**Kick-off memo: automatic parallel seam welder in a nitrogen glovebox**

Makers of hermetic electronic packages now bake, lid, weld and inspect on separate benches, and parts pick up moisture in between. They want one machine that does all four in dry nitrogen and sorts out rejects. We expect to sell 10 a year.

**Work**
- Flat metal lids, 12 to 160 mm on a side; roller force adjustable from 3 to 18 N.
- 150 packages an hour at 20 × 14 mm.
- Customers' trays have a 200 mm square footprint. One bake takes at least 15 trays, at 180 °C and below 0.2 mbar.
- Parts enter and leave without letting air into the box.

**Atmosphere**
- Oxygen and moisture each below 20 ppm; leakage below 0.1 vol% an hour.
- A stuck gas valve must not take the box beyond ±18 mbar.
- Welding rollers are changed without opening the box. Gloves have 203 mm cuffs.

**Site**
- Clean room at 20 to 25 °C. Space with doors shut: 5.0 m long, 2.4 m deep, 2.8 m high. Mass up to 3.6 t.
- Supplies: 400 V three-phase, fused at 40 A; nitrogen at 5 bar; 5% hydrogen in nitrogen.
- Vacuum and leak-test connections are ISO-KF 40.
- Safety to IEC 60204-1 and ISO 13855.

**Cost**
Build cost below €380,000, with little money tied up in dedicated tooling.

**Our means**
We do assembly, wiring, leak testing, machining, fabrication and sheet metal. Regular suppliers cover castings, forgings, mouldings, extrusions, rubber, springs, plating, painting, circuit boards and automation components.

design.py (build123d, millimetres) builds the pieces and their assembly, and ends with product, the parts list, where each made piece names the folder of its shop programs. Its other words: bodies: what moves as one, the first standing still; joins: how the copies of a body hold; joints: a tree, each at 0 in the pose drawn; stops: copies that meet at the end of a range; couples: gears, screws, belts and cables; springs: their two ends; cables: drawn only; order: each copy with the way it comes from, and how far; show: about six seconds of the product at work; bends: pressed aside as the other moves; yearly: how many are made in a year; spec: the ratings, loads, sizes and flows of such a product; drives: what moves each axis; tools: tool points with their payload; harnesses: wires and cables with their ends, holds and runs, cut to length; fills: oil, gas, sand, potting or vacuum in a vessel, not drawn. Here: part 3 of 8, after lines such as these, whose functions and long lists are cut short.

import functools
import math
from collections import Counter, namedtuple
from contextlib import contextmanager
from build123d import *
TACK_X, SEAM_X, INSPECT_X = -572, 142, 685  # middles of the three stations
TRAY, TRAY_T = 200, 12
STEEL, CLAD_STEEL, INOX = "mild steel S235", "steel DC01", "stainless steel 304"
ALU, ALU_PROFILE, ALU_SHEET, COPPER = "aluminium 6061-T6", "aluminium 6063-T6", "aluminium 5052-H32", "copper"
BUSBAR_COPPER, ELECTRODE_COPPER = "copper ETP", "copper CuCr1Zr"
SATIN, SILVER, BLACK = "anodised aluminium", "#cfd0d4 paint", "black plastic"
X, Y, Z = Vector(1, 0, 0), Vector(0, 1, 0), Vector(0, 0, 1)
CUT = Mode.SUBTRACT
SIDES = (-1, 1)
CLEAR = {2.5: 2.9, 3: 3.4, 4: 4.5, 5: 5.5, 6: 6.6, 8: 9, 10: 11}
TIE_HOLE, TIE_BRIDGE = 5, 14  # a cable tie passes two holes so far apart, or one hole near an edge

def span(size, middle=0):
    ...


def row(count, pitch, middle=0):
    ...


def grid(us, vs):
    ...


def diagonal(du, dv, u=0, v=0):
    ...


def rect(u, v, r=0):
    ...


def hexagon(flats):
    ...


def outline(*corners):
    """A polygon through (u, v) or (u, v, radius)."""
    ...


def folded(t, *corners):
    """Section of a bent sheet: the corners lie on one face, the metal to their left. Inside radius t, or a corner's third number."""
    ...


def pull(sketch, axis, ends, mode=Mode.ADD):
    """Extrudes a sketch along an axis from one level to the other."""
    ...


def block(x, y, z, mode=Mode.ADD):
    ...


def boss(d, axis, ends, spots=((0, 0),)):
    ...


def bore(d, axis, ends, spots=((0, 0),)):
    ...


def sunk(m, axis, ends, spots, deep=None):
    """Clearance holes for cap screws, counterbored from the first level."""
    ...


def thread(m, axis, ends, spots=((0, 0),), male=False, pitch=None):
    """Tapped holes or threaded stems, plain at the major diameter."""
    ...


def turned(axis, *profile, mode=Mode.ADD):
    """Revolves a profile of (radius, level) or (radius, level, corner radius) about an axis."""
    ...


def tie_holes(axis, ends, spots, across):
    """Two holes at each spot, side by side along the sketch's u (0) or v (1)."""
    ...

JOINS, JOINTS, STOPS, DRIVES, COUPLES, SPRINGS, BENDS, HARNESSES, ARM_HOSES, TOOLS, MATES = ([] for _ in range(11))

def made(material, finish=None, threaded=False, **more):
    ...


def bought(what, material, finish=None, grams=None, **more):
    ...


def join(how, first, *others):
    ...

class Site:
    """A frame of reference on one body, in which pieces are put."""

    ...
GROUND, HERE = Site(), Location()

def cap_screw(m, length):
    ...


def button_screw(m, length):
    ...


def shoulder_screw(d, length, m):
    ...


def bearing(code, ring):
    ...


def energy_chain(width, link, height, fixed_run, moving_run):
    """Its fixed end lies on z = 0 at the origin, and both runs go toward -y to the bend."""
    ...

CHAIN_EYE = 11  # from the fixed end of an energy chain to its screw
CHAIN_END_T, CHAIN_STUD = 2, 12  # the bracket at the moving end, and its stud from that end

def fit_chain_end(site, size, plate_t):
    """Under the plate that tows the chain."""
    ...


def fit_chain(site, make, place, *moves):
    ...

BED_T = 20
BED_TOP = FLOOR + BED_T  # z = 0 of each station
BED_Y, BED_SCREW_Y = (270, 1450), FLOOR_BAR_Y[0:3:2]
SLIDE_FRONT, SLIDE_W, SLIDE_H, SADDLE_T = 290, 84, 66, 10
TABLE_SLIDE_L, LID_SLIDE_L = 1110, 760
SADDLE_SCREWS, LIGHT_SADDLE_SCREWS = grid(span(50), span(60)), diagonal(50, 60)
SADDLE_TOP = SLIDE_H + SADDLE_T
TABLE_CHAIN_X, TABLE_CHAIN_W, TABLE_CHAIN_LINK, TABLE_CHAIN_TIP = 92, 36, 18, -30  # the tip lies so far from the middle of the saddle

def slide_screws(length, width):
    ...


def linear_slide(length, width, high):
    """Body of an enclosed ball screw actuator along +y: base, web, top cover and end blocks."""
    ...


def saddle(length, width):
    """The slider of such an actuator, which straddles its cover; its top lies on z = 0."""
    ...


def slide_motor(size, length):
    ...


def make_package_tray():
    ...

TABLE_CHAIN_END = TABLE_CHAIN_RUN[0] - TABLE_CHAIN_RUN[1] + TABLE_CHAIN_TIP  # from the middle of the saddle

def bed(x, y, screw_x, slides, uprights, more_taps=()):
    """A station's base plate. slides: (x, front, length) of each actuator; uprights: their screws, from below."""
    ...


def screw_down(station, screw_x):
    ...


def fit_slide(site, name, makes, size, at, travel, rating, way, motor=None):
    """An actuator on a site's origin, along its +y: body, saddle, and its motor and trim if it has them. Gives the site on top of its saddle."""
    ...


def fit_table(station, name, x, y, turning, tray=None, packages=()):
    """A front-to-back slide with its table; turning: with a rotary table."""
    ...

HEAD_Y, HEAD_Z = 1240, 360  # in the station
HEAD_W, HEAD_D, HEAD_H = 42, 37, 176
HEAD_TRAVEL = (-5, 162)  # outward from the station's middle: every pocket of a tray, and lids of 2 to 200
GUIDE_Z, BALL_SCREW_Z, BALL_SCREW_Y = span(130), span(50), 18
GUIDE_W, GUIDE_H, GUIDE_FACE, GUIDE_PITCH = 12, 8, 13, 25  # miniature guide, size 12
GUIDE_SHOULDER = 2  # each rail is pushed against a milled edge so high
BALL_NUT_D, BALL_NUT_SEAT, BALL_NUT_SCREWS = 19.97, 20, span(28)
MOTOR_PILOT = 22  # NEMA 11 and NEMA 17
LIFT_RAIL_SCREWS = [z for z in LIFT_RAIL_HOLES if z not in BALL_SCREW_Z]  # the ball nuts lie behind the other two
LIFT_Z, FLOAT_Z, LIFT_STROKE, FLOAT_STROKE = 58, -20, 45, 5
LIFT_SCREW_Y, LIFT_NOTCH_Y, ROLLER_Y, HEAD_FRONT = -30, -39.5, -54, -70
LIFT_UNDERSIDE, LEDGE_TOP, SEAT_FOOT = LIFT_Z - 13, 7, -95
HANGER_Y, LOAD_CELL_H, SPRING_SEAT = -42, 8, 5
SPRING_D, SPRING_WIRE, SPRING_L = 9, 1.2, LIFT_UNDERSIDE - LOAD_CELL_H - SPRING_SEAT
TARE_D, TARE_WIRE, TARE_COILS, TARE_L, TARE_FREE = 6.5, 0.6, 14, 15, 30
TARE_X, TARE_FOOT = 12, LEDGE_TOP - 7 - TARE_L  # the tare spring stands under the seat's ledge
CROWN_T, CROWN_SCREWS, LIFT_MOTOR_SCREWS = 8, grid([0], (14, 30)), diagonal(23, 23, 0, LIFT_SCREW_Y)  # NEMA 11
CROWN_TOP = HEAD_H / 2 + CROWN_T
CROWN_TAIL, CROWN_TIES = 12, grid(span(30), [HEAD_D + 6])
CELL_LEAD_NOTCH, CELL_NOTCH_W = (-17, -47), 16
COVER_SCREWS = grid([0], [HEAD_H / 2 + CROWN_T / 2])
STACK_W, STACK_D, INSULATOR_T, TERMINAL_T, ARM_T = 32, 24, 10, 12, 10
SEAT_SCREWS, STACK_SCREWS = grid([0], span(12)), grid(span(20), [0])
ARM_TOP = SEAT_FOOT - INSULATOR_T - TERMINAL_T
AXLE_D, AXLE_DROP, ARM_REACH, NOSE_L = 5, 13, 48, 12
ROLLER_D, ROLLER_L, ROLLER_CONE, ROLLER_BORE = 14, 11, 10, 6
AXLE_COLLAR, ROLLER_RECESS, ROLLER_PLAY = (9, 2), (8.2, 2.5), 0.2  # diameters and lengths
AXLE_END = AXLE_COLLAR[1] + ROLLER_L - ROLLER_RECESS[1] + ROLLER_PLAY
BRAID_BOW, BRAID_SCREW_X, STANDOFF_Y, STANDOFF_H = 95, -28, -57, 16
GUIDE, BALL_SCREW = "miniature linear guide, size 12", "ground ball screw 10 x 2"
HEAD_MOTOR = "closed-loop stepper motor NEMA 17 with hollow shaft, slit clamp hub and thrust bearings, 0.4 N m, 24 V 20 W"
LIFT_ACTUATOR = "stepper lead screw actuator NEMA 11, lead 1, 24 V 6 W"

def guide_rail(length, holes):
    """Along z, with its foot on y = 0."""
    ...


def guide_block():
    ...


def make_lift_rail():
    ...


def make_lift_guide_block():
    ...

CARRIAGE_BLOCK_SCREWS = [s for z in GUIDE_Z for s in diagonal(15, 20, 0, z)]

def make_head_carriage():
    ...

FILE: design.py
@made(ALU, SATIN)
def make_head_crown():
    with BuildPart() as part:
        pull(rect(span(HEAD_W), (HEAD_FRONT, HEAD_D + CROWN_TAIL), 2), "z", (0, CROWN_T))
        tie_holes("z", (0, CROWN_T), [(0, CROWN_TIES[0][1])], 0)
        pull(rect((-HEAD_W, CELL_LEAD_NOTCH[0]), span(CELL_NOTCH_W, CELL_LEAD_NOTCH[1]), 5.5), "z", (0, CROWN_T), CUT)
        bore(MOTOR_PILOT, "z", (0, CROWN_T), [(0, LIFT_SCREW_Y)])
        bore(CLEAR[2.5], "z", (0, CROWN_T), LIFT_MOTOR_SCREWS)
        bore(CLEAR[4], "z", (0, CROWN_T), CROWN_SCREWS)
        thread(5, "z", (0, CROWN_T), [(0, STANDOFF_Y)])
        thread(3, "y", (HEAD_FRONT, HEAD_FRONT + 6), [(u, CROWN_T / 2) for u, _ in COVER_SCREWS])
    return part.part


@bought(LIFT_ACTUATOR, STEEL, "black paint", 120)
def make_lift_motor():
    with BuildPart() as part:
        pull(rect(span(28), span(28), 2), "z", (0, 32))
        boss(MOTOR_PILOT - 0.04, "z", (-2, 0))
        bore(5.1, "z", (-2, 20))
        thread(2.5, "z", (0, 5), diagonal(23, 23))
    return part.part


@bought(LIFT_ACTUATOR, INOX, grams=18)
def make_lift_screw():
    with BuildPart() as part:
        boss(5, "z", (-86, 19.9))
    return part.part


@bought(LIFT_ACTUATOR, "phosphor bronze", grams=9)
def make_lift_nut():
    with BuildPart() as part:
        pull(hexagon(12), "z", (0, 4))
        thread(10, "z", (0, -10), male=True, pitch=1)
        bore(5.1, "z", (-10, 4))
    return part.part


@made(ALU, SATIN)
def make_lift_bracket():
    front, back = ROLLER_Y - 10, -GUIDE_FACE
    in_notch, beside_notch = diagonal(20, 15)
    with BuildPart() as part:  # the load cell's lead hangs in its notch
        pull(outline((-17, back), (-17, LIFT_NOTCH_Y), (-4, LIFT_NOTCH_Y, 3.2), (-4, front), (17, front), (17, back)), "z", span(26))
        thread(10, "z", span(26), [(0, LIFT_SCREW_Y)], pitch=1)
        bore(CLEAR[3], "y", (LIFT_NOTCH_Y, back), [in_notch])
        sunk(3, "y", (front, back), [beside_notch], LIFT_NOTCH_Y - front)
        thread(3, "z", (-13, -5), grid((0, TARE_X), [ROLLER_Y]))
        bore(CLEAR[4], "z", (-13, TARE_L - 13), [(0, HANGER_Y)])
        thread(3, "z", (TARE_L - 13, TARE_L - 7), [(0, HANGER_Y)])
    return part.part


@bought("miniature load cell 50 N, 13 across", "stainless steel 17-4PH", INOX, 8)
def make_load_cell():
    with BuildPart() as part:
        boss(13, "z", (-LOAD_CELL_H, 0))
        boss(6, "z", (-LOAD_CELL_H - 4, 0))
        thread(3, "z", (0, 5), male=True)
    return part.part


@made(INOX)
def make_electrode_spring():
    with BuildPart() as part:  # 3.6 N/mm: 2 to 20 N on the roller
        boss(SPRING_D, "z", (0, SPRING_L))
        bore(SPRING_D - 2 * SPRING_WIRE, "z", (0, SPRING_L))
    return part.part


@made(INOX)
def make_tare_spring():
    with BuildPart() as part:  # it carries the weight of seat, electrode and straps, and so keeps it off the lid
        boss(TARE_D, "z", (0, TARE_L))
        bore(TARE_D - 2 * TARE_WIRE, "z", (0, TARE_L))
    return part.part


@made(ALU, SATIN)
def make_electrode_seat():
    back, web, front, top = -GUIDE_FACE, -GUIDE_FACE - 8.5, ROLLER_Y - STACK_D / 2, LIFT_UNDERSIDE - FLOAT_STROKE
    with BuildPart() as part:
        ledge = [(web, LEDGE_TOP, 4.5), (front, LEDGE_TOP), (front, LEDGE_TOP - 7), (web, LEDGE_TOP - 7, 4.5)]
        pull(outline((back, SEAT_FOOT), (back, top), (web, top), *ledge, (web, SEAT_FOOT + 7, 5), (front, SEAT_FOOT + 7), (front, SEAT_FOOT)), "x", span(34))
        bore(CLEAR[3], "y", (web, back), diagonal(20, 15, 0, FLOAT_Z))
        bore(SPRING_D + 0.5, "z", (LEDGE_TOP, SPRING_SEAT), [(0, ROLLER_Y)])
        bore(CLEAR[4], "z", (LEDGE_TOP, LEDGE_TOP - 7), [(0, HANGER_Y), (TARE_X, ROLLER_Y)])
        bore(7, "z", (LEDGE_TOP, LEDGE_TOP - 7), [(0, LIFT_SCREW_Y)])
        bore(CLEAR[4], "z", (SEAT_FOOT, SEAT_FOOT + 7), [(u, ROLLER_Y + v) for u, v in SEAT_SCREWS])
    return part.part


@made("G10 laminate", "#2a2a2a plastic")
def make_electrode_insulator():
    with BuildPart() as part:
        block(span(STACK_W), span(STACK_D), (-INSULATOR_T, 0))
        thread(4, "z", (-INSULATOR_T, 0), SEAT_SCREWS + STACK_SCREWS)
    return part.part


@made(BUSBAR_COPPER, COPPER)
def make_terminal_block():
    with BuildPart() as part:
        block((BRAID_SCREW_X - 10, STACK_W / 2), span(STACK_D), (0, TERMINAL_T))
        bore(CLEAR[4], "z", (0, TERMINAL_T), STACK_SCREWS)
        thread(8, "z", (0, TERMINAL_T), [(BRAID_SCREW_X, 0)])
    return part.part


@made(BUSBAR_COPPER, "gold")
def make_electrode_arm():
    nose = ARM_REACH - NOSE_L
    with BuildPart() as part:
        half = [(-STACK_W / 2, STACK_D / 2), (STACK_W / 2, STACK_D / 2), (nose, 7), (ARM_REACH, 7)]
        pull(outline(*half, *[(u, -v) for u, v in half[::-1]]), "z", (-ARM_T, 0))
        block((nose, ARM_REACH), span(14), (-AXLE_DROP - 4, 0))
        bore(CLEAR[4], "z", (-ARM_T, 0), STACK_SCREWS)
        bore(AXLE_D, "x", (nose, ARM_REACH), [(0, -AXLE_DROP)])
        thread(3, "z", (0, -AXLE_DROP), [(ARM_REACH - NOSE_L / 2, 0)])
    return part.part


@made(ELECTRODE_COPPER, "silver", threaded=True)
def make_roller_axle():
    shank, journal, (collar, thick) = AXLE_D / 2 - 0.015, ROLLER_BORE / 2 - 0.025, AXLE_COLLAR
    with BuildPart() as part:  # it stands still, and its collar takes the cone's thrust
        turned("x", (0, -NOSE_L), (shank, -NOSE_L), (shank, 0), (collar / 2, 0), (collar / 2, thick), (journal, thick), (journal, AXLE_END), (0, AXLE_END))
        thread(4, "x", (AXLE_END, AXLE_END - 7.2))
    return part.part


@made(ELECTRODE_COPPER, COPPER)
def make_electrode_roller():
    r, cone, (recess, deep) = ROLLER_D / 2, 6, ROLLER_RECESS
    with BuildPart() as part:  # the whole electrode force presses its bore on the axle, which passes the current to it in silver grease
        tip = r - cone * math.tan(math.radians(ROLLER_CONE))
        turned("x", (ROLLER_BORE / 2, 0), (r, 0), (r, ROLLER_L - cone), (tip, ROLLER_L), (recess / 2, ROLLER_L), (recess / 2, ROLLER_L - deep), (ROLLER_BORE / 2, ROLLER_L - deep))
    return part.part


@bought("insulated junction post 16 x 19 for 300 A, M5 stud and M8 brass socket", "BMC", BLACK, 16)
def make_braid_standoff():
    with BuildPart() as part:
        pull(hexagon(19), "z", (0, STANDOFF_H))
        thread(5, "z", (0, -7), male=True)
        thread(8, "z", (STANDOFF_H, 3))
    return part.part


@made(ALU_SHEET, "#85878b paint")
def make_head_cover():
    half, front = HEAD_W / 2 + 1.2, HEAD_FRONT - 1
    with BuildPart() as part:
        pull(folded(1, (-half, 4), (-half, front), (half, front), (half, 4)), "z", (SEAT_FOOT + 3, CROWN_TOP))
        bore(CLEAR[3], "y", (front, HEAD_FRONT), COVER_SCREWS)
        pull(rect(span(CELL_NOTCH_W, CELL_LEAD_NOTCH[1]), span(4 * CROWN_T, CROWN_TOP), 3), "x", span(4, -half), CUT)  # the load cell's lead is laid in here
    return part.part

def fit_head(head, name, side):
    """All that a carriage carries: lift, sprung electrode seat, insulated stack and roller."""
    lift = head.joint(name + " lift", "slide", Z, (-LIFT_STROKE, 0))
    seat = lift.joint(name + " float", "slide", Z, (0, FLOAT_STROKE))
    _, upper, lower = head.step([head.copy(make_lift_rail), lift.copy(make_lift_guide_block, Pos(0, 0, LIFT_Z)), seat.copy(make_lift_guide_block, Pos(0, 0, FLOAT_Z))], Y * -30)
    head.fasten(cap_screw(3, 10), "-y", 4.5 - GUIDE_H, grid([0], LIFT_RAIL_SCREWS))
    head.meanwhile({upper: Z * (GUIDE_PITCH - LIFT_Z), lower: Z * (-GUIDE_PITCH - FLOAT_Z)})
    stack = seat.at(Pos(0, ROLLER_Y, ARM_TOP) * Rot(0, 0, 90 + 90 * side))
    axle = stack.at(Pos(ARM_REACH, 0, -AXLE_DROP))
    roller = axle.joint(name + " roller", "hinge", X)
    with head.aside(name + " electrode", Y * -80):
        bracket = lift.put(make_lift_bracket, Pos(0, 0, LIFT_Z))
        lift.put(make_load_cell, Pos(0, ROLLER_Y, LIFT_UNDERSIDE), Z * -15)
        spring = lift.put(make_electrode_spring, Pos(0, ROLLER_Y, SPRING_SEAT), Z * -15)
        carrier = seat.put(make_electrode_seat, HERE, Z * -30)
        hanger = lift.fasten(shoulder_screw(4, 60, 3), "-z", LEDGE_TOP - 7, [(0, HANGER_Y)])
        stack.put(make_electrode_insulator, Pos(0, 0, TERMINAL_T + INSULATOR_T), Z * -15)
        stack.fasten(cap_screw(4, 14), "+z", TERMINAL_T + INSULATOR_T + 7, SEAT_SCREWS)
        terminal = stack.put(make_terminal_block, HERE, Z * -15)
        stack.put(make_electrode_arm, HERE, Z * -15)
        stack.fasten(cap_screw(4, 30), "-z", -ARM_T, STACK_SCREWS)
        axle.put(make_roller_axle, HERE, X * 20)
        axle.fasten(cap_screw(3, 12), "+z", 14.49, [(-NOSE_L / 2, 0)])
        roller.put(make_electrode_roller, Pos(AXLE_COLLAR[1], 0, 0), X * 15)
        axle.fasten(button_screw(4, 6), "+x", AXLE_END, [(0, 0)])  # it seats on the axle, and comes out to change the roller
    lift.fasten(cap_screw(3, 30), "-y", LIFT_NOTCH_Y, diagonal(20, 15, 0, LIFT_Z))
    seat.fasten(cap_screw(3, 12), "-y", -GUIDE_FACE - 8.5, diagonal(20, 15, 0, FLOAT_Z))
    with head.aside(name + " tare", Z * -52, Y * -40):
        lift.put(shoulder_screw(4, 60, 3), Pos(TARE_X, ROLLER_Y, TARE_FOOT) * Rot(180, 0, 0))
        tare = lift.put(make_tare_spring, Pos(TARE_X, ROLLER_Y, TARE_FOOT), Z * 70)
    SPRINGS.append({"copy": spring, "from": [lift.body, head.point(0, ROLLER_Y, SPRING_SEAT + SPRING_L)], "to": [seat.body, head.point(0, ROLLER_Y, SPRING_SEAT)]})
    SPRINGS.append({"copy": tare, "from": [lift.body, head.point(TARE_X, ROLLER_Y, TARE_FOOT)], "to": [seat.body, head.point(TARE_X, ROLLER_Y, TARE_FOOT + TARE_L)]})
    STOPS.extend([{"joint": seat.body, "at": 0, "between": [carrier, hanger[0]]}, {"joint": seat.body, "at": FLOAT_STROKE, "between": [carrier, bracket]}])
    top = Pos(0, LIFT_SCREW_Y, CROWN_TOP)
    screw = head.joint(name + " lift screw", "hinge", Z, place=top)
    with head.aside(name + " crown", Z * 90):
        head.put(make_head_crown, Pos(0, 0, HEAD_H / 2))
        unit = head.step([head.copy(make_lift_motor, top), screw.copy(make_lift_screw), lift.copy(make_lift_nut, Pos(0, LIFT_SCREW_Y, LIFT_Z + 13))], Z * 100)
        head.fasten(cap_screw(2.5, 12), "-z", HEAD_H / 2, LIFT_MOTOR_SCREWS)
    head.fasten(cap_screw(4, 14), "+z", CROWN_TOP, CROWN_SCREWS)
    lift.drive(unit[:2], 110, 140, 20)
    COUPLES.append({"follows": screw.body, "drive": lift.body, "ratio": -360, "between": unit[1:], "unit": True})
    standoff = head.put(make_braid_standoff, Pos(0, STANDOFF_Y, CROWN_TOP), Z * 15)
    stack.fasten(button_screw(8, 12), "+z", TERMINAL_T, [(BRAID_SCREW_X, 0)])
    head.fasten(button_screw(8, 12), "+z", CROWN_TOP + STANDOFF_H, [(0, STANDOFF_Y)])
    head.put(make_head_cover, HERE, Y * -90)
    head.fasten(button_screw(3, 6), "-y", HEAD_FRONT - 1, COVER_SCREWS)


# ================================================================ bridge of a welding station
BRIDGE_HALF, CHEEK_T, BRIDGE_Y, BRIDGE_H, LINTEL_T = 245, 20, (1200, 1400), 500, 18
BRIDGE_INSIDE = BRIDGE_HALF - CHEEK_T
BRIDGE_MIDDLE = sum(BRIDGE_Y) / 2
CHEEK_SCREWS = span(150)
CHEEK_TIE_Z = (220, 320)  # on the rear edge
BRIDGE_SCREWS = grid(span(2 * BRIDGE_HALF - CHEEK_T), span(150, BRIDGE_MIDDLE))
CROSS_Y, CROSS_T, CROSS_H = HEAD_D + GUIDE_FACE, 15, 170  # behind the heads' origin
CROSS_SCREWS = grid([CROSS_Y + CROSS_T / 2], span(130))
CROSS_RAIL_L, CROSS_RAIL_X, CROSS_RAIL_HOLES = 390, 6, row(16, GUIDE_PITCH)
CROSS_RAIL_SCREWS = CROSS_RAIL_HOLES[:8:2] + CROSS_RAIL_HOLES[9::2]  # every second hole, from each end
HEAD_MOTOR_NOSE, JOURNAL_L, SCREW_BEARING_D = 34, 22, 19  # 19 H7: this bearing floats, as the motor takes the thrust
HUB_D, HUB_L, HUB_SLIT, HUB_SCREW_SEAT = 21, 12, 1, -3.5  # the motor's clamp hub passes the pilot bore, and is tightened inside the cheek
HUB_SCREW = (HEAD_MOTOR_NOSE - HUB_L / 2, 6.3)
HEAD_MOTOR_SCREWS = [s for z in BALL_SCREW_Z for s in diagonal(31, 31, BALL_SCREW_Y, z)]  # NEMA 17
TRANSFORMER = (52, -50)
GUARD_SCREWS = [(TRANSFORMER[0] + u, TRANSFORMER[1]) for u in span(174)]
LID_X, LID_TABLE_Y, WORK_TABLE_Y = -224, 835, 1000  # the saddles
SEAM_BED_X, TACK_BED_X = span(2 * BRIDGE_HALF), (-310, BRIDGE_HALF)
SEAM_SCREW_X, TACK_SCREW_X = (-190, 190), (-288, 100)


@made(ALU, SATIN)
def make_seam_bed():
    return bed(SEAM_BED_X, BED_Y, SEAM_SCREW_X, [(0, SLIDE_FRONT, TABLE_SLIDE_L)], BRIDGE_SCREWS, [(TABLE_CHAIN_X, WORK_TABLE_Y + TABLE_CHAIN_END + CHAIN_EYE)])


@made(ALU, SATIN)
def make_tack_bed():
    chains = [(x + TABLE_CHAIN_X, y + TABLE_CHAIN_END + CHAIN_EYE) for x, y in ((0, WORK_TABLE_Y), (LID_X, LID_TABLE_Y))]
    return bed(TACK_BED_X, BED_Y, TACK_SCREW_X, [(0, SLIDE_FRONT, TABLE_SLIDE_L), (LID_X, SLIDE_FRONT, LID_SLIDE_L)], BRIDGE_SCREWS, chains)


def bridge_cheek(for_motors):
    front, back = span(BRIDGE_Y[1] - BRIDGE_Y[0])

    def placed(spots):
        return [(u + HEAD_Y - BRIDGE_MIDDLE, v + HEAD_Z) for u, v in spots]

    with BuildPart() as part:
        throat = [(front, 447), (front + 30, 428, 8), (front + 30, 257, 8), (front, 238)]
        pull(outline((front, 0), (back, 0), (back, BRIDGE_H), (front, BRIDGE_H), *throat), "x", span(CHEEK_T))
        thread(6, "z", (0, 16), grid([0], CHEEK_SCREWS))
        thread(6, "z", (BRIDGE_H, BRIDGE_H - 18), grid([0], CHEEK_SCREWS))
        bore(CLEAR[6], "x", span(CHEEK_T), placed(CROSS_SCREWS))
        bore(TIE_HOLE, "x", span(CHEEK_T), grid([back - 7], CHEEK_TIE_Z))
        if for_motors:
            bore(MOTOR_PILOT, "x", span(CHEEK_T), placed(grid([BALL_SCREW_Y], BALL_SCREW_Z)))
            bore(CLEAR[3], "x", span(CHEEK_T), placed(HEAD_MOTOR_SCREWS))
        else:
            bore(SCREW_BEARING_D, "x", (-CHEEK_T / 2, 6 - CHEEK_T / 2), placed(grid([BALL_SCREW_Y], BALL_SCREW_Z)))
            bore(15, "x", span(CHEEK_T), placed(grid([BALL_SCREW_Y], BALL_SCREW_Z)))
    return part.part


@made(ALU, SATIN)
def make_bridge_motor_cheek():
    return bridge_cheek(True)


@made(ALU, SATIN)
def make_bridge_cheek():
    return bridge_cheek(False)


@made(ALU, SATIN)
def make_bridge_cross_plate():
    with BuildPart() as part:
        faces = (CROSS_Y, CROSS_Y + CROSS_T)
        land = (CROSS_Y - GUIDE_SHOULDER, faces[1])
        block(span(2 * BRIDGE_INSIDE), faces, span(CROSS_H))
        block(span(2 * BRIDGE_INSIDE), land, span(2 * GUIDE_Z[1] - GUIDE_W))
        for s in SIDES:
            thread(6, "x", (s * BRIDGE_INSIDE, s * (BRIDGE_INSIDE - 14)), CROSS_SCREWS)
        thread(3, "y", faces, grid([CROSS_RAIL_X + u for u in CROSS_RAIL_SCREWS], GUIDE_Z))
        thread(8, "y", land, [TRANSFORMER])
        thread(4, "y", land, GUARD_SCREWS)
    return part.part


@bought(GUIDE + ", 390 long", "stainless steel 440C", INOX, 250)
def make_cross_rail():
    return guide_rail(CROSS_RAIL_L, CROSS_RAIL_HOLES)


@bought(GUIDE + ", 390 long", "stainless steel 440C", INOX, 34)
def make_cross_guide_block():
    return guide_block()


@bought(BALL_SCREW, "bearing steel 100Cr6", INOX, 250)
def make_head_ball_screw():
    with BuildPart() as part:
        boss(10, "x", (HEAD_MOTOR_NOSE - BRIDGE_HALF, BRIDGE_INSIDE))
        boss(6, "x", (HEAD_MOTOR_NOSE - BRIDGE_HALF - JOURNAL_L, BRIDGE_INSIDE + 6))
    return part.part


@bought(BALL_SCREW, "bearing steel 100Cr6", INOX, 70)
def make_head_ball_nut():
    with BuildPart() as part:
        boss(BALL_NUT_D, "x", (0, 24))
        pull(rect(span(22), span(36), 6), "x", (-5, 0))
        bore(10.1, "x", (-5, 24))
        bore(CLEAR[3], "x", (-5, 0), grid([0], BALL_NUT_SCREWS))
    return part.part


@bought(HEAD_MOTOR, STEEL, "black paint", 380)
def make_head_motor_case():
    with BuildPart() as part:
        pull(rect(span(42), span(42), 5), "x", (-52, 0))
        boss(MOTOR_PILOT - 0.04, "x", (0, 2))
        bore(12.1, "x", (-20, 2))
        thread(3, "x", (0, -6), grid(span(31), span(31)))
    return part.part


@bought(HEAD_MOTOR, INOX, grams=19)
def make_head_motor_shaft():
    with BuildPart() as part:
        boss(12, "x", (-19.9, HEAD_MOTOR_NOSE))
        boss(HUB_D, "x", (HEAD_MOTOR_NOSE - HUB_L, HEAD_MOTOR_NOSE))
        bore(6.02, "x", (HEAD_MOTOR_NOSE, HEAD_MOTOR_NOSE - JOURNAL_L - 1))
        block((HEAD_MOTOR_NOSE - JOURNAL_L, HEAD_MOTOR_NOSE), span(HUB_SLIT), (0, HUB_D), CUT)
        sunk(4, "y", (-HUB_D / 2, 0), [HUB_SCREW], HUB_D / 2 + HUB_SCREW_SEAT)
        thread(4, "y", (HUB_SLIT / 2, HUB_D / 2), [HUB_SCREW])
    return part.part


@bought("potted toroidal weld transformer 6 kVA, 8 kHz, with output rectifier for 10 V, pulses of 3 kA", "ABS", BLACK, 6500)
def make_weld_transformer():
    with BuildPart() as part:
        turned("y", (4.5, 0), (76, 0), (76, 70, 10), (16, 70), (16, 18), (4.5, 18))
    return part.part


@made(ALU, SATIN)
def make_transformer_guard():
    with BuildPart() as part:
        boss(188, "y", (0, 12))
        bore(160, "y", (0, 12))
        bore(CLEAR[4], "y", (0, 12), grid(span(174), [0]))
    return part.part


def fit_bridge(station, name, heads_x):
    """Two heads on common guides, each with its own ball screw and motor."""
    beam = station.at(Pos(0, HEAD_Y, HEAD_Z))
    along, between_screws = Rot(0, 90, 0), [CROSS_RAIL_X + u for u in CROSS_RAIL_HOLES if u not in CROSS_RAIL_SCREWS]
    heads, screws = [], []
    for s, x, word in zip(SIDES, heads_x, ("left", "right")):
        reach = (HEAD_TRAVEL[0], max(HEAD_TRAVEL[1], abs(x)))
        heads.append(beam.joint(f"{name} {word} head", "slide", X, [s * t - x for t in reach], Pos(x, 0, 0)))
    heads[1].entry["after"] = {heads[0].body: heads[0].entry["range"][0]}  # it crosses the middle only when its partner has made room
    with station.aside(name + " bridge", Z * 560):
        beam.put(make_bridge_cross_plate)
        for z in GUIDE_Z:
            _, *blocks = beam.step([beam.copy(make_cross_rail, Pos(CROSS_RAIL_X, CROSS_Y, z) * along), *[head.copy(make_cross_guide_block, Pos(0, CROSS_Y, z) * along) for head in heads]], Y * -30)
            beam.fasten(cap_screw(3, 10), "-y", CROSS_Y + 4.5 - GUIDE_H, grid([CROSS_RAIL_X + u for u in CROSS_RAIL_SCREWS], [z]))
            beam.meanwhile({copy: X * min((u - x for u in between_screws), key=abs) for copy, x in zip(blocks, heads_x)})
        for s, head, z in zip(SIDES, heads, BALL_SCREW_Z[::-1]):
            head.put(make_head_carriage, HERE, Y * -30)
            head.fasten(cap_screw(3, 35), "-y", 5.5, CARRIAGE_BLOCK_SCREWS)
        for s, head, z in zip(SIDES, heads, BALL_SCREW_Z[::-1]):
            screw = beam.joint(head.body + " screw", "hinge", X, place=Pos(0, BALL_SCREW_Y, z))
            unit = beam.step([screw.copy(make_head_ball_screw), head.copy(make_head_ball_nut, Pos(s * HEAD_W / 2, BALL_SCREW_Y, z) * Rot(0, 0, 90 + 90 * s))], X * s * 450)
            head.fasten(cap_screw(3, 12), "-x" if s < 0 else "+x", s * (HEAD_W / 2 + 5), [(BALL_SCREW_Y, z + v) for v in BALL_NUT_SCREWS])
            COUPLES.append({"follows": screw.body, "drive": head.body, "ratio": -180, "between": unit, "unit": True})
            screws.append((screw, unit[0], Site(screw.frame)))
        race = Pos(BRIDGE_INSIDE, 0, 0) * along
        rings = [beam.step([screw.copy(bearing(626, "inner"), race), still.copy(bearing(626, "outer"), race)], X * 40) for screw, _, still in screws]
        with beam.aside(name + " motor cheek", X * -60):
            station.put(make_bridge_motor_cheek, Pos(CHEEK_T / 2 - BRIDGE_HALF, BRIDGE_MIDDLE, 0))
            for head, (screw, shaft, still) in zip(heads, screws):
                motor = beam.step([still.copy(make_head_motor_case, Pos(-BRIDGE_HALF, 0, 0)), screw.copy(make_head_motor_shaft, Pos(-BRIDGE_HALF, 0, 0))], X * -40)
                join("clamp", shaft, motor[1])
                head.drive(motor, 600, 1000, 30)
            beam.fasten(cap_screw(3, 25), "+x", -BRIDGE_INSIDE, HEAD_MOTOR_SCREWS)
        beam.fasten(cap_screw(6, 30), "-x", -BRIDGE_HALF, CROSS_SCREWS)
        station.put(make_bridge_cheek, Pos(BRIDGE_HALF - CHEEK_T / 2, BRIDGE_MIDDLE, 0), X * 40)
        for (_, shaft, _), (inner, _) in zip(screws, rings):
            join("press", shaft, inner)
        beam.fasten(cap_screw(6, 30), "+x", BRIDGE_HALF, CROSS_SCREWS)
        for screw, *_ in screws:
            screw.at(Pos(-BRIDGE_HALF, 0, 0)).fasten(cap_screw(4, 10), "-y", HUB_SCREW_SEAT, [HUB_SCREW])
        back = Pos(TRANSFORMER[0], CROSS_Y + CROSS_T, TRANSFORMER[1])
        beam.put(make_transformer_guard, back, Y * 30)
        beam.fasten(cap_screw(4, 22), "+y", CROSS_Y + CROSS_T + 12, GUARD_SCREWS)
        beam.put(make_weld_transformer, back, Y * 30)
        beam.fasten(cap_screw(8, 30), "+y", CROSS_Y + CROSS_T + 18, [TRANSFORMER])
        for s, head in zip(SIDES, heads):
            fit_head(head, head.body, s)
    station.fasten(cap_screw(6, 25), "-z", 7 - BED_T, BRIDGE_SCREWS)


# ================================================================ camera gantry and lid placer
GANTRY_Y, GANTRY_W, GANTRY_H, GANTRY_TRAVEL = 1315, 90, 88, 186
GANTRY_SCREWS = [(v - BRIDGE_HALF, GANTRY_Y - u) for u, v in slide_screws(2 * BRIDGE_HALF, GANTRY_W)]
BOOM_X = {"tack": LID_X / 2, "seam": -60}  # from the gantry's saddle; the placer's travel covers both trays
BOOM_FRONT, BOOM_L, BOOM_W, BOOM_H, BOOM_T = 830 - GANTRY_Y, 345, 70, 66, 12
BOOM_TRAVEL = (55, 265)
BOOM_SCREWS = [(u, BOOM_FRONT + v) for u, v in slide_screws(BOOM_L, BOOM_W)[::3]]
BOOM_CHAIN = (-55, BOOM_FRONT + 300)  # from the boom's middle line
SMALL_CHAIN, SMALL_CHAIN_R, BOOM_CHAIN_TIP = (26, 15), 44, -20  # of boom and gantry: width and height of a link; the tip lies so far from the saddle's middle
SMALL_CHAIN_H = 2 * SMALL_CHAIN_R + SMALL_CHAIN[1]
CHAIN_LEDGE = SMALL_CHAIN_H + 0.5 - GANTRY_H - SADDLE_T  # the gantry's chain lies so deep in the lintel
GANTRY_CHAIN = (-20, 1422)
LINTEL_TIE = (-215, GANTRY_CHAIN[1])
BOOM_TAIL_TIE, BOOM_TIE_Y = (-6, GANTRY_CHAIN[1] - GANTRY_Y), 10  # from the gantry's saddle
TOW_PLATE_T, TOW_PLATE_TIE = 2, (BOOM_CHAIN[0], -10)  # from the boom's saddle
TOW_PLATE_STUD, TOW_PLATE_DROP = (BOOM_CHAIN[0], BOOM_CHAIN_TIP - CHAIN_STUD), SMALL_CHAIN_H + CHAIN_END_T - BOOM_H - SADDLE_T
CAMERA_SCREWS = grid([0], (-55, -75))
PLACER_SCREWS = diagonal(24, 14, 0, -29)
HANGER_PLATE_Y = (-15, -7)
PLACER_STROKE = 60
GANTRY_AXIS = "ball screw linear actuator 90 wide, lead 10, stroke 375, folded servo motor 100 W"
BOOM_AXIS = "ball screw linear actuator 70 wide, lead 10, stroke 210, servo motor 100 W"
PLACER_AXIS = "miniature ball screw actuator, lead 2, stroke 60, closed-loop stepper motor 24 V 10 W with brake and home switch"
NOZZLE_BUFFER = "non-rotating level compensator for vacuum nozzles, M5, stroke 6"
NOZZLE_MOTOR = "hollow-shaft stepper motor NEMA 8 with vacuum union, 24 V 3 W"


@made(ALU, SATIN)
def make_bridge_lintel():
    def placed(spots):
        return [(u, v - BRIDGE_MIDDLE) for u, v in spots]

    with BuildPart() as part:
        block(span(2 * BRIDGE_HALF), (BRIDGE_Y[0] - BRIDGE_MIDDLE, 140), (0, LINTEL_T))
        sunk(6, "z", (LINTEL_T, 0), placed(BRIDGE_SCREWS))
        sunk(5, "z", (0, LINTEL_T), placed(GANTRY_SCREWS))
        block(span(2 * BRIDGE_HALF), span(40, GANTRY_CHAIN[1] - BRIDGE_MIDDLE), (LINTEL_T - CHAIN_LEDGE, LINTEL_T), CUT)
        thread(4, "z", (LINTEL_T - CHAIN_LEDGE, 5), placed([(GANTRY_CHAIN[0] - CHAIN_EYE, GANTRY_CHAIN[1])]))
        tie_holes("z", (0, LINTEL_T), placed([LINTEL_TIE]), 1)
    return part.part


@bought(GANTRY_AXIS, ALU_PROFILE, SATIN, 4300)
def make_gantry_slide():
    return linear_slide(2 * BRIDGE_HALF, GANTRY_W, GANTRY_H)


@bought(GANTRY_AXIS, ALU, SATIN, 600)
def make_gantry_saddle():
    return saddle(86, GANTRY_W)


@bought(GANTRY_AXIS, STEEL, "black paint", 800)
def make_gantry_motor():
    with BuildPart() as part:  # beside the actuator, behind its belt housing
        block((-44, 0), (0, 24), span(50))
        pull(rect((-42, -2), span(40), 5), "y", (24, 120))
    return part.part


@bought(BOOM_AXIS, ALU_PROFILE, SATIN, 2600)
def make_boom_slide():
    body, motor = linear_slide(BOOM_L, BOOM_W, BOOM_H), slide_motor(50, 85)
    with BuildPart() as part:
        add(body)
        with Locations((0, BOOM_L, BOOM_H / 2)):
            add(motor)
    return part.part


@bought(BOOM_AXIS, ALU, SATIN, 350)
def make_boom_saddle():
    return saddle(78, BOOM_W)


def boom_plate(x):
    left, right = span(BOOM_W, x)
    ear = span(40, BOOM_CHAIN[1] + CHAIN_EYE)
    with BuildPart() as part:
        tail = [(43, -50), (43, 122), (-14, 122), (-14, 50, 8)]
        pull(outline((left, BOOM_FRONT), (right, BOOM_FRONT), (right, -50, 8), *tail, (left, 50), (left, ear[1], 6), (left - 33, ear[1]), (left - 33, ear[0]), (left, ear[0], 6)), "z", (0, BOOM_T))
        sunk(5, "z", (BOOM_T, 0), [(v, u) for u, v in SADDLE_SCREWS] + [(x + u, v) for u, v in BOOM_SCREWS])
        thread(4, "z", (0, BOOM_T), [(x + BOOM_CHAIN[0], BOOM_CHAIN[1] + CHAIN_EYE)])
        tie_holes("z", (0, BOOM_T), [BOOM_TAIL_TIE], 1)
        bore(TIE_HOLE, "z", (0, BOOM_T), [(left + 7, BOOM_TIE_Y)])
    return part.part


@made(ALU, SATIN)
def make_tack_boom_plate():
    return boom_plate(BOOM_X["tack"])


@made(ALU, SATIN)
def make_seam_boom_plate():
    return boom_plate(BOOM_X["seam"])


SEAM_GANTRY_X, TACK_GANTRY_X, SEAM_BOOM_Y, TACK_BOOM_Y = -30, -134, 145, 105


def boom_chain_run(boom_y):
    bend = boom_y / 2
    return BOOM_CHAIN[1] - BOOM_FRONT - bend, boom_y - bend + BOOM_CHAIN_TIP


def gantry_chain_run(saddle_x):
    bend = 130 + saddle_x / 2
    return bend - GANTRY_CHAIN[0], bend - saddle_x - 10


def boom_chain(boom_y):
    return energy_chain(*SMALL_CHAIN, SMALL_CHAIN_H, *boom_chain_run(boom_y))


@bought("energy chain 11 x 22, R44, for the seam boom", "PA6", BLACK, 110, flexible=True)
def make_seam_boom_energy_chain():
    return boom_chain(SEAM_BOOM_Y)


@bought("energy chain 11 x 22, R44, for the tack boom", "PA6", BLACK, 110, flexible=True)
def make_tack_boom_energy_chain():
    return boom_chain(TACK_BOOM_Y)


@made(ALU_SHEET, SATIN)
def make_boom_tow_plate():
    wing, riser, front, low = BOOM_CHAIN[0] - 16, -37, BOOM_CHAIN_TIP - 2 * CHAIN_STUD, -TOW_PLATE_DROP
    with BuildPart() as part:  # it lies between saddle and hanger, and tows the energy chain
        block(span(62), (front, 37), (-TOW_PLATE_T, 0))
        pull(folded(TOW_PLATE_T, (0, 0), (riser, 0), (riser, low), (wing, low)), "y", (front, -2))
        bore(CLEAR[5], "z", (-TOW_PLATE_T, 0), LIGHT_SADDLE_SCREWS)
        bore(CLEAR[4], "z", (low - TOW_PLATE_T, low), [TOW_PLATE_STUD])
        tie_holes("z", (low - TOW_PLATE_T, low), [TOW_PLATE_TIE], 0)
    return part.part


def gantry_chain(saddle_x):
    return energy_chain(*SMALL_CHAIN, SMALL_CHAIN_H, *gantry_chain_run(saddle_x))


@bought("energy chain 11 x 22, R44, for the seam gantry", "PA6", BLACK, 110, flexible=True)
def make_seam_gantry_energy_chain():
    return gantry_chain(SEAM_GANTRY_X)


@bought("energy chain 11 x 22, R44, for the tack gantry", "PA6", BLACK, 110, flexible=True)
def make_tack_gantry_energy_chain():
    return gantry_chain(TACK_GANTRY_X)


@made(ALU, SATIN)
def make_camera_hanger():
    with BuildPart() as part:
        block(span(64), span(74), (-8, 0))
        pull(outline((-32, 0), (-32, -8), (-19, -8, 11), (-19, -150), (19, -150), (19, -8, 11), (32, -8), (32, 0)), "y", HANGER_PLATE_Y)
        bore(CLEAR[5], "z", (-8, 0), LIGHT_SADDLE_SCREWS)
        sunk(3, "y", HANGER_PLATE_Y[::-1], CAMERA_SCREWS)
        sunk(3, "y", HANGER_PLATE_Y, PLACER_SCREWS)
    return part.part


CAMERA = "machine vision camera 24 V 3 W with 25 mm lens and ring light"


@bought(CAMERA, ALU, "black paint", 230)
def make_camera():
    with BuildPart() as part:
        pull(rect(span(30), span(30), 2), "z", (-91, -43))
        turned("z", (0, -91), (12, -91), (12, -100), (14.5, -100), (14.5, -135), (13, -135), (13, -150), (14.5, -150), (14.5, -192), (0, -192))
        thread(3, "y", (15, 8), CAMERA_SCREWS)
    return part.part


@bought(CAMERA, ALU, SATIN, 110)
def make_camera_ring_light():
    with BuildPart() as part:
        turned("z", (10, -192), (20, -192), (20, -202), (35, -204), (35, -222), (22, -222), (10, -206))
    return part.part


@bought(PLACER_AXIS, ALU, SATIN, 380)
def make_placer_slide():
    with BuildPart() as part:
        block(span(40), (0, 20), (-155, -15))
        block(span(14), (20, 25), (-155, -45))
        thread(3, "y", (0, 7), PLACER_SCREWS)
    return part.part


NOZZLE_BRACKET_SCREWS = grid(span(26), [-70])
NOZZLE_REACH = HEAD_Y + ROLLER_Y - GANTRY_Y - BOOM_FRONT - BOOM_TRAVEL[1]  # behind the saddle: at the end of the boom's travel it holds the lid between the tack rollers
NOZZLE_Y, NOZZLE_Z, NOZZLE_ARM_T, LENS_AXIS_Y = -NOZZLE_REACH - HANGER_PLATE_Y[1], -228, 8, HANGER_PLATE_Y[0] - 15
NOZZLE_ARM_SCREWS, NOZZLE_MOTOR_SCREWS = grid(span(26), [NOZZLE_Z - NOZZLE_ARM_T / 2]), diagonal(16, 16, 0, NOZZLE_Y)  # NEMA 8
BUFFER_COLLAR, BUFFER_BODY_L, BUFFER_STROKE, BUFFER_FOOT_L = 3, 13, 6, 8
BUFFER_SPRING_D, BUFFER_SPRING_WIRE, BUFFER_SPRING_COILS, BUFFER_SPRING_FREE = 8.5, 0.5, 5, 24
BUFFER_SPRING_L = BUFFER_BODY_L + BUFFER_STROKE - BUFFER_COLLAR
NOZZLE_BORE, NOZZLE_BORE_L, NOZZLE_TIP_BORE, NOZZLE_RELIEF = 2.5, 20, 2, (3.8, 1.5)


@bought(PLACER_AXIS, ALU, SATIN, 50)
def make_placer_slider():
    with BuildPart() as part:
        block(span(40), (20.5, 31), span(44, -70))
        block(span(14.1), (20, 25.05), span(44, -70), CUT)
        thread(3, "y", (31, 23), NOZZLE_BRACKET_SCREWS)
    return part.part


@made(ALU, SATIN)
def make_nozzle_bracket():
    with BuildPart() as part:
        block(span(40), (31, 37), (NOZZLE_Z - NOZZLE_ARM_T, -55))
        bore(CLEAR[3], "y", (31, 37), NOZZLE_BRACKET_SCREWS + NOZZLE_ARM_SCREWS)
    return part.part


@made(ALU, SATIN)
def make_nozzle_arm():
    faces, lens = (NOZZLE_Z - NOZZLE_ARM_T, NOZZLE_Z), LENS_AXIS_Y - HANGER_PLATE_Y[1]
    half = [(23, 31), (23, lens - 22, 8), (13, lens - 38, 8), (13, NOZZLE_Y - 13, 3)]
    with BuildPart() as part:  # the camera looks through its window, and its tip passes between the weld heads
        pull(outline(*half, *[(-u, *rest) for u, *rest in half[::-1]]), "z", faces)
        pull(rect(span(34), span(34, lens), 6), "z", faces, CUT)
        thread(3, "y", (31, 23), NOZZLE_ARM_SCREWS)
        bore(10, "z", faces, [(0, NOZZLE_Y)])
        bore(CLEAR[2.5], "z", faces, NOZZLE_MOTOR_SCREWS)
    return part.part


@bought(NOZZLE_BUFFER, INOX, grams=4)
def make_buffer_body():
    with BuildPart() as part:
        thread(5, "z", (0, 5), male=True)
        pull(hexagon(10), "z", (-BUFFER_COLLAR, 0))
        boss(7, "z", (-BUFFER_BODY_L, 0))
        block(span(4.04), span(4.04), (-BUFFER_BODY_L, -0.8), CUT)
        bore(NOZZLE_BORE, "z", (-BUFFER_BODY_L, 5))
    return part.part


@bought(NOZZLE_BUFFER, INOX, grams=5)
def make_buffer_plunger():
    with BuildPart() as part:
        boss(10, "z", (-BUFFER_FOOT_L, 0))
        block(span(4), span(4), (0, BUFFER_BODY_L - 1))
        bore(NOZZLE_BORE, "z", (-BUFFER_FOOT_L, BUFFER_BODY_L))
        thread(5, "z", (-BUFFER_FOOT_L, -1))
    return part.part


@made(INOX)
def make_nozzle_spring():
    with BuildPart() as part:  # 0.21 N/mm: 1.7 to 3 N on the lid
        boss(BUFFER_SPRING_D, "z", (0, BUFFER_SPRING_L))
        bore(BUFFER_SPRING_D - 2 * BUFFER_SPRING_WIRE, "z", (0, BUFFER_SPRING_L))
    return part.part


@bought(NOZZLE_MOTOR, STEEL, "black paint", 70)
def make_nozzle_motor_case():
    with BuildPart() as part:
        pull(rect(span(21), span(21), 1.5), "z", (0, 40))
        bore(7.1, "z", (0, 40))
        thread(2.5, "z", (0, 5), diagonal(16, 16))
    return part.part


@bought(NOZZLE_MOTOR, INOX, grams=10)
def make_nozzle_motor_shaft():
    with BuildPart() as part:
        boss(7, "z", (-16, 46))
        bore(2.5, "z", (-16, 46))
        thread(5, "z", (-16, -9))
    return part.part


@made(INOX, threaded=True)
def make_suction_nozzle():
    with BuildPart() as part:
        turned("z", (0, 0), (5, 0), (5, -10), (2, -18), (2, -28), (0, -28))
        boss(NOZZLE_RELIEF[0], "z", (0, NOZZLE_RELIEF[1]))
        thread(5, "z", (NOZZLE_RELIEF[1], 6), male=True)
        step = 6 - NOZZLE_BORE_L
        turned("z", (0, 6), (NOZZLE_BORE / 2, 6), (NOZZLE_BORE / 2, step), (NOZZLE_TIP_BORE / 2, step - 0.15), (NOZZLE_TIP_BORE / 2, -28), (0, -28), mode=CUT)
    return part.part


def fit_gantry(station, name, saddle_x, boom_y, plate, chains, with_placer):
    top = station.at(Pos(0, 0, BRIDGE_H + LINTEL_T))
    station.put(make_bridge_lintel, Pos(0, BRIDGE_MIDDLE, BRIDGE_H), Z * 60)
    top.fasten(cap_screw(6, 25), "+z", -7, BRIDGE_SCREWS)
    foot = top.at(Pos(-BRIDGE_HALF, GANTRY_Y, 0) * Rot(0, 0, -90))
    makes = make_gantry_slide, make_gantry_saddle, make_gantry_motor
    cross = fit_slide(foot, name + " camera x", makes, (2 * BRIDGE_HALF, GANTRY_H), BRIDGE_HALF + saddle_x, span(2 * GANTRY_TRAVEL, BRIDGE_HALF), (170, 500, 400), Z * 30, Pos(-GANTRY_W / 2, 0, 32))
    top.fasten(cap_screw(5, 20), "-z", 6 - LINTEL_T, GANTRY_SCREWS, Z * -12, Y * 250)
    fit_chain(top, chains[0], Pos(*GANTRY_CHAIN, -CHAIN_LEDGE) * Rot(0, 0, 90), Z * 30)
    cross = cross.at(Rot(0, 0, 90))
    with station.aside(name + " boom", Z * 400):
        cross.put(plate)
        line = cross.at(Pos(BOOM_X[name], 0, 0))
        under = line.at(Pos(0, BOOM_FRONT, 0) * Rot(0, 180, 0))
        boom = fit_slide(under, name + " camera y", (make_boom_slide, make_boom_saddle), (BOOM_L, BOOM_H), boom_y, BOOM_TRAVEL, (170, 500, 400), Z * 30)
        line.fasten(cap_screw(5, 16), "+z", BOOM_T - 6, BOOM_SCREWS)
        fit_chain(line, chains[1], Pos(*BOOM_CHAIN, 0) * Rot(0, 180, 0), Z * -30)
        tow = boom.at(Rot(0, 180, 0))
        with tow.aside(name + " tow plate", Z * -30):
            tow.put(make_boom_tow_plate)
            fit_chain_end(tow.at(Pos(*TOW_PLATE_STUD, -TOW_PLATE_DROP) * Rot(0, 180, 0)), SMALL_CHAIN, TOW_PLATE_T)
        hanger = boom.at(Rot(0, 180, 0) * Pos(0, 0, -TOW_PLATE_T) * Rot(0, 0, 180 * with_placer))
        hanger.put(make_camera_hanger, HERE, Z * -30)
        hanger.fasten(cap_screw(5, 16), "-z", -8, LIGHT_SADDLE_SCREWS)
        lens = hanger.at(Pos(0, LENS_AXIS_Y, 0))
        lens.step([lens.copy(make_camera), lens.copy(make_camera_ring_light)], Y * -30)
        hanger.fasten(cap_screw(3, 10), "+y", HANGER_PLATE_Y[1] - 4, CAMERA_SCREWS)
        if with_placer:
            fit_placer(hanger.at(Pos(0, HANGER_PLATE_Y[1], 0)))
    cross.fasten(cap_screw(5, 12), "+z", BOOM_T - 6, [(v, u) for u, v in SADDLE_SCREWS])

def fit_placer(site):
    lift = site.joint("placer lift", "slide", Z, (-PLACER_STROKE, 0))
    lift.drive(site.step([site.copy(make_placer_slide), lift.copy(make_placer_slider)], Y * 30), 60, 100, 60, brake=True)
    site.fasten(cap_screw(3, 10), "-y", -4, PLACER_SCREWS)
    lift.put(make_nozzle_bracket, HERE, Y * 30)
    lift.fasten(cap_screw(3, 12), "+y", 37, NOZZLE_BRACKET_SCREWS)
    lift.put(make_nozzle_arm, HERE, Z * -30)
    lift.fasten(cap_screw(3, 12), "+y", 37, NOZZLE_ARM_SCREWS)
    seat = Pos(0, NOZZLE_Y, NOZZLE_Z)
    turn = lift.joint("placer turn", "hinge", Z, (-180, 180), seat)
    turn.drive(lift.step([lift.copy(make_nozzle_motor_case, seat), turn.copy(make_nozzle_motor_shaft)], Z * 30), 0.015, 0.02, 360)
    lift.fasten(cap_screw(2.5, 12), "-z", NOZZLE_Z - NOZZLE_ARM_T, NOZZLE_MOTOR_SCREWS)
    nose = turn.at(Pos(0, 0, -16))
    plunger = nose.joint("placer float", "slide", Z, (0, BUFFER_STROKE), Pos(0, 0, -BUFFER_BODY_L - BUFFER_STROKE))
    with nose.aside("nozzle buffer", Z * -15):
        foot = plunger.put(make_buffer_plunger)
        spring = nose.put(make_nozzle_spring, Pos(0, 0, -BUFFER_COLLAR - BUFFER_SPRING_L), Z * 20)
        body = nose.put(make_buffer_body, HERE, Z * 20)
    SPRINGS.append({"copy": spring, "from": [nose.body, nose.point(0, 0, -BUFFER_COLLAR)], "to": [plunger.body, plunger.point(0, 0, 0)]})
    STOPS.append({"joint": plunger.body, "at": BUFFER_STROKE, "between": [foot, body]})
    nozzle = plunger.at(Pos(0, 0, -BUFFER_FOOT_L))
    TOOLS.append({"on": nozzle.put(make_suction_nozzle, HERE, Z * -10), "at": nozzle.point(0, 0, -28), "payload_kg": 0.02})


def fit_welding_stations():
    """Each is built and aligned on the bench, and slid in through a rear window."""
    way = Z * 70, Y * 1700
    tack = GROUND.at(Pos(TACK_X, 0, BED_TOP))
    with tack.aside("tack station", *way):
        tack.put(make_tack_bed)
        fit_table(tack, "tack table", 0, WORK_TABLE_Y, True)
        fit_table(tack, "lid table", LID_X, LID_TABLE_Y, False, make_package_tray)
        fit_bridge(tack, "tack", (-70, 172))
        fit_gantry(tack, "tack", TACK_GANTRY_X, TACK_BOOM_Y, make_tack_boom_plate, (make_tack_gantry_energy_chain, make_tack_boom_energy_chain), True)
    screw_down(tack, TACK_SCREW_X)
    seam = GROUND.at(Pos(SEAM_X, 0, BED_TOP))
    with seam.aside("seam station", *way):
        seam.put(make_seam_bed)
        fit_table(seam, "seam table", 0, WORK_TABLE_Y, True, make_package_tray, (14, 20))
        fit_bridge(seam, "seam", (-128, 128))
        fit_gantry(seam, "seam", SEAM_GANTRY_X, SEAM_BOOM_Y, make_seam_boom_plate, (make_seam_gantry_energy_chain, make_seam_boom_energy_chain), False)
    screw_down(seam, SEAM_SCREW_X)


# ================================================================ inspection station
INSPECT_BED_X, INSPECT_BED_Y = (-160, 185), (135, 1450)
INSPECT_SCREW_X = (-126, 150)
INSPECT_SLIDE_BACK, INSPECT_TABLE_Y = 1380, 1155
PLATEN_W, PLATEN_L, PLATEN_T, PLATEN_TRAYS = 226, 445, 12, span(220)
PLATEN_NEST = Pos(0, PLATEN_TRAYS[0], PLATEN_T) * Rot(0, 0, 90)  # the package tray lies crosswise: the fork enters from the side, with the platen forward
STRIP_L, STRIP_W, STRIP_T, STRIP_SCREWS = 110, 12, 7, grid(span(70), [0])
STRIP_PLACES = [Pos(0, PLATEN_TRAYS[1], PLATEN_T) * Rot(0, 0, angle) * Pos(0, (TRAY + STRIP_W) / 2 + 0.3) for angle in (-90, 0, 90)]
INSPECT_CHAIN, PLATEN_SENSORS = (-88, 1150), (425, 735, 960)
PLATEN_CHAIN_RUN, PLATEN_TIE, PLATEN_SENSOR = (440, 330), (-INSPECT_CHAIN[0], 103), (56, PLATEN_T / 2)
UPRIGHT_T, UPRIGHT_Y, UPRIGHT_H = 15, (1200, 1330), 480
UPRIGHT_X = (INSPECT_BED_X[0] + UPRIGHT_T / 2, INSPECT_BED_X[1] - UPRIGHT_T / 2)
UPRIGHT_SCREW_Y = (1225, 1305)
SCAN_Z, SCAN_L, SCAN_X, SCAN_BEAM_T = 415, 315, 15, 12
SCAN_BEAM_SCREWS = grid(UPRIGHT_X, (SCAN_Z - 65, SCAN_Z + 53))
SCAN_SCREWS = [(INSPECT_BED_X[1] - v, SCAN_Z + u) for u, v in slide_screws(SCAN_L, SLIDE_W)[::3]]
SCAN_CHAIN, SCAN_CHAIN_RUN, UPRIGHT_TIE_Z = (60, 1222), (160, 85), 300
CONTROLLER_X, CONTROLLER_Y = 62, 1295
# On the scanning head, from the middle of its saddle:
SCAN_PLATE_W, SCAN_PLATE_Z, SCAN_PLATE_T = 130, (-55, 65), 10
LENS_X, LENS_Y, LENS_CLAMP_Z, LENS_SEAT = -35, -102, 45, 44
LENS_CLAMP_SCREWS = grid(span(40, LENS_X), [LENS_CLAMP_Z])
LIGHT_POST_SCREWS = grid([LENS_X - 8], (-45, -5))
SMALL_LIGHT_Z, LARGE_LIGHT_Z = -125, -229
SMALL_LIGHT_SCREWS, LARGE_LIGHT_SCREWS = grid(span(16), [44]), grid(span(16), [60])
PICK_PLATE_SCREWS = grid([-SCAN_PLATE_T / 2], (-30, 15))
PICK_Y, PICK_Z, PICK_STROKE, PICK_TIE = -188, -105, 35, (-165, -5)
PICK_SCREWS = grid([PICK_Y], span(50, PICK_Z))
PICK_ARM_SCREWS = grid([0], (-25, -5))
SWITCH_SCREWS = grid(span(40, LENS_X), [-SCAN_PLATE_T / 2])
PLATEN_AXIS = "ball screw linear actuator 84 wide, lead 10, stroke 700, servo motor 200 W"
SCAN_AXIS = "ball screw linear actuator 84 wide, lead 10, stroke 200, servo motor 100 W"
PICK_CYLINDER = "pneumatic slide table cylinder, bore 10, stroke 35, with end lock"


@made(ALU, SATIN)
def make_inspection_bed():
    taps = [(INSPECT_CHAIN[0], INSPECT_CHAIN[1] + CHAIN_EYE)]
    return bed(INSPECT_BED_X, INSPECT_BED_Y, INSPECT_SCREW_X, [(0, INSPECT_SLIDE_BACK - TABLE_SLIDE_L, TABLE_SLIDE_L)], grid(UPRIGHT_X, UPRIGHT_SCREW_Y), taps)


@bought(PLATEN_AXIS, ALU_PROFILE, SATIN, 7600)
def make_platen_slide():
    body = linear_slide(TABLE_SLIDE_L, SLIDE_W, SLIDE_H)
    with BuildPart() as part:
        add(body)
        block(span(SLIDE_W - 44), (36, TABLE_SLIDE_L - 36), (SLIDE_H - 0.8, SLIDE_H), CUT)  # its sunk sealing strip
    return part.part


@bought(PLATEN_AXIS, ALU, SATIN, 900)
def make_platen_saddle():
    return saddle(160, SLIDE_W)


@bought(PLATEN_AXIS, STEEL, "black paint", 1200)
def make_platen_motor():
    with BuildPart() as part:
        pull(rect(span(76), (-32, 46), 4), "y", (0, 130))
    return part.part


@bought(PLATEN_AXIS, "ABS", BLACK, 30)
def make_platen_sensors():
    side = -SLIDE_W / 2
    with BuildPart() as part:  # home and limit sensors on their lead
        block((side - 4, side), (PLATEN_SENSORS[0], PLATEN_SENSORS[-1]), (6, 10))
        for y in PLATEN_SENSORS:
            block((side - 13, side), span(24, y), (6, 38))
            block((side - 9, side - 4), span(24, y), (28, 38), CUT)
    return part.part


@bought("energy chain 16 x 32, R28", "PA6", BLACK, 360, flexible=True)
def make_platen_energy_chain():
    return energy_chain(TABLE_CHAIN_W, 20, SADDLE_TOP - 0.5, *PLATEN_CHAIN_RUN)
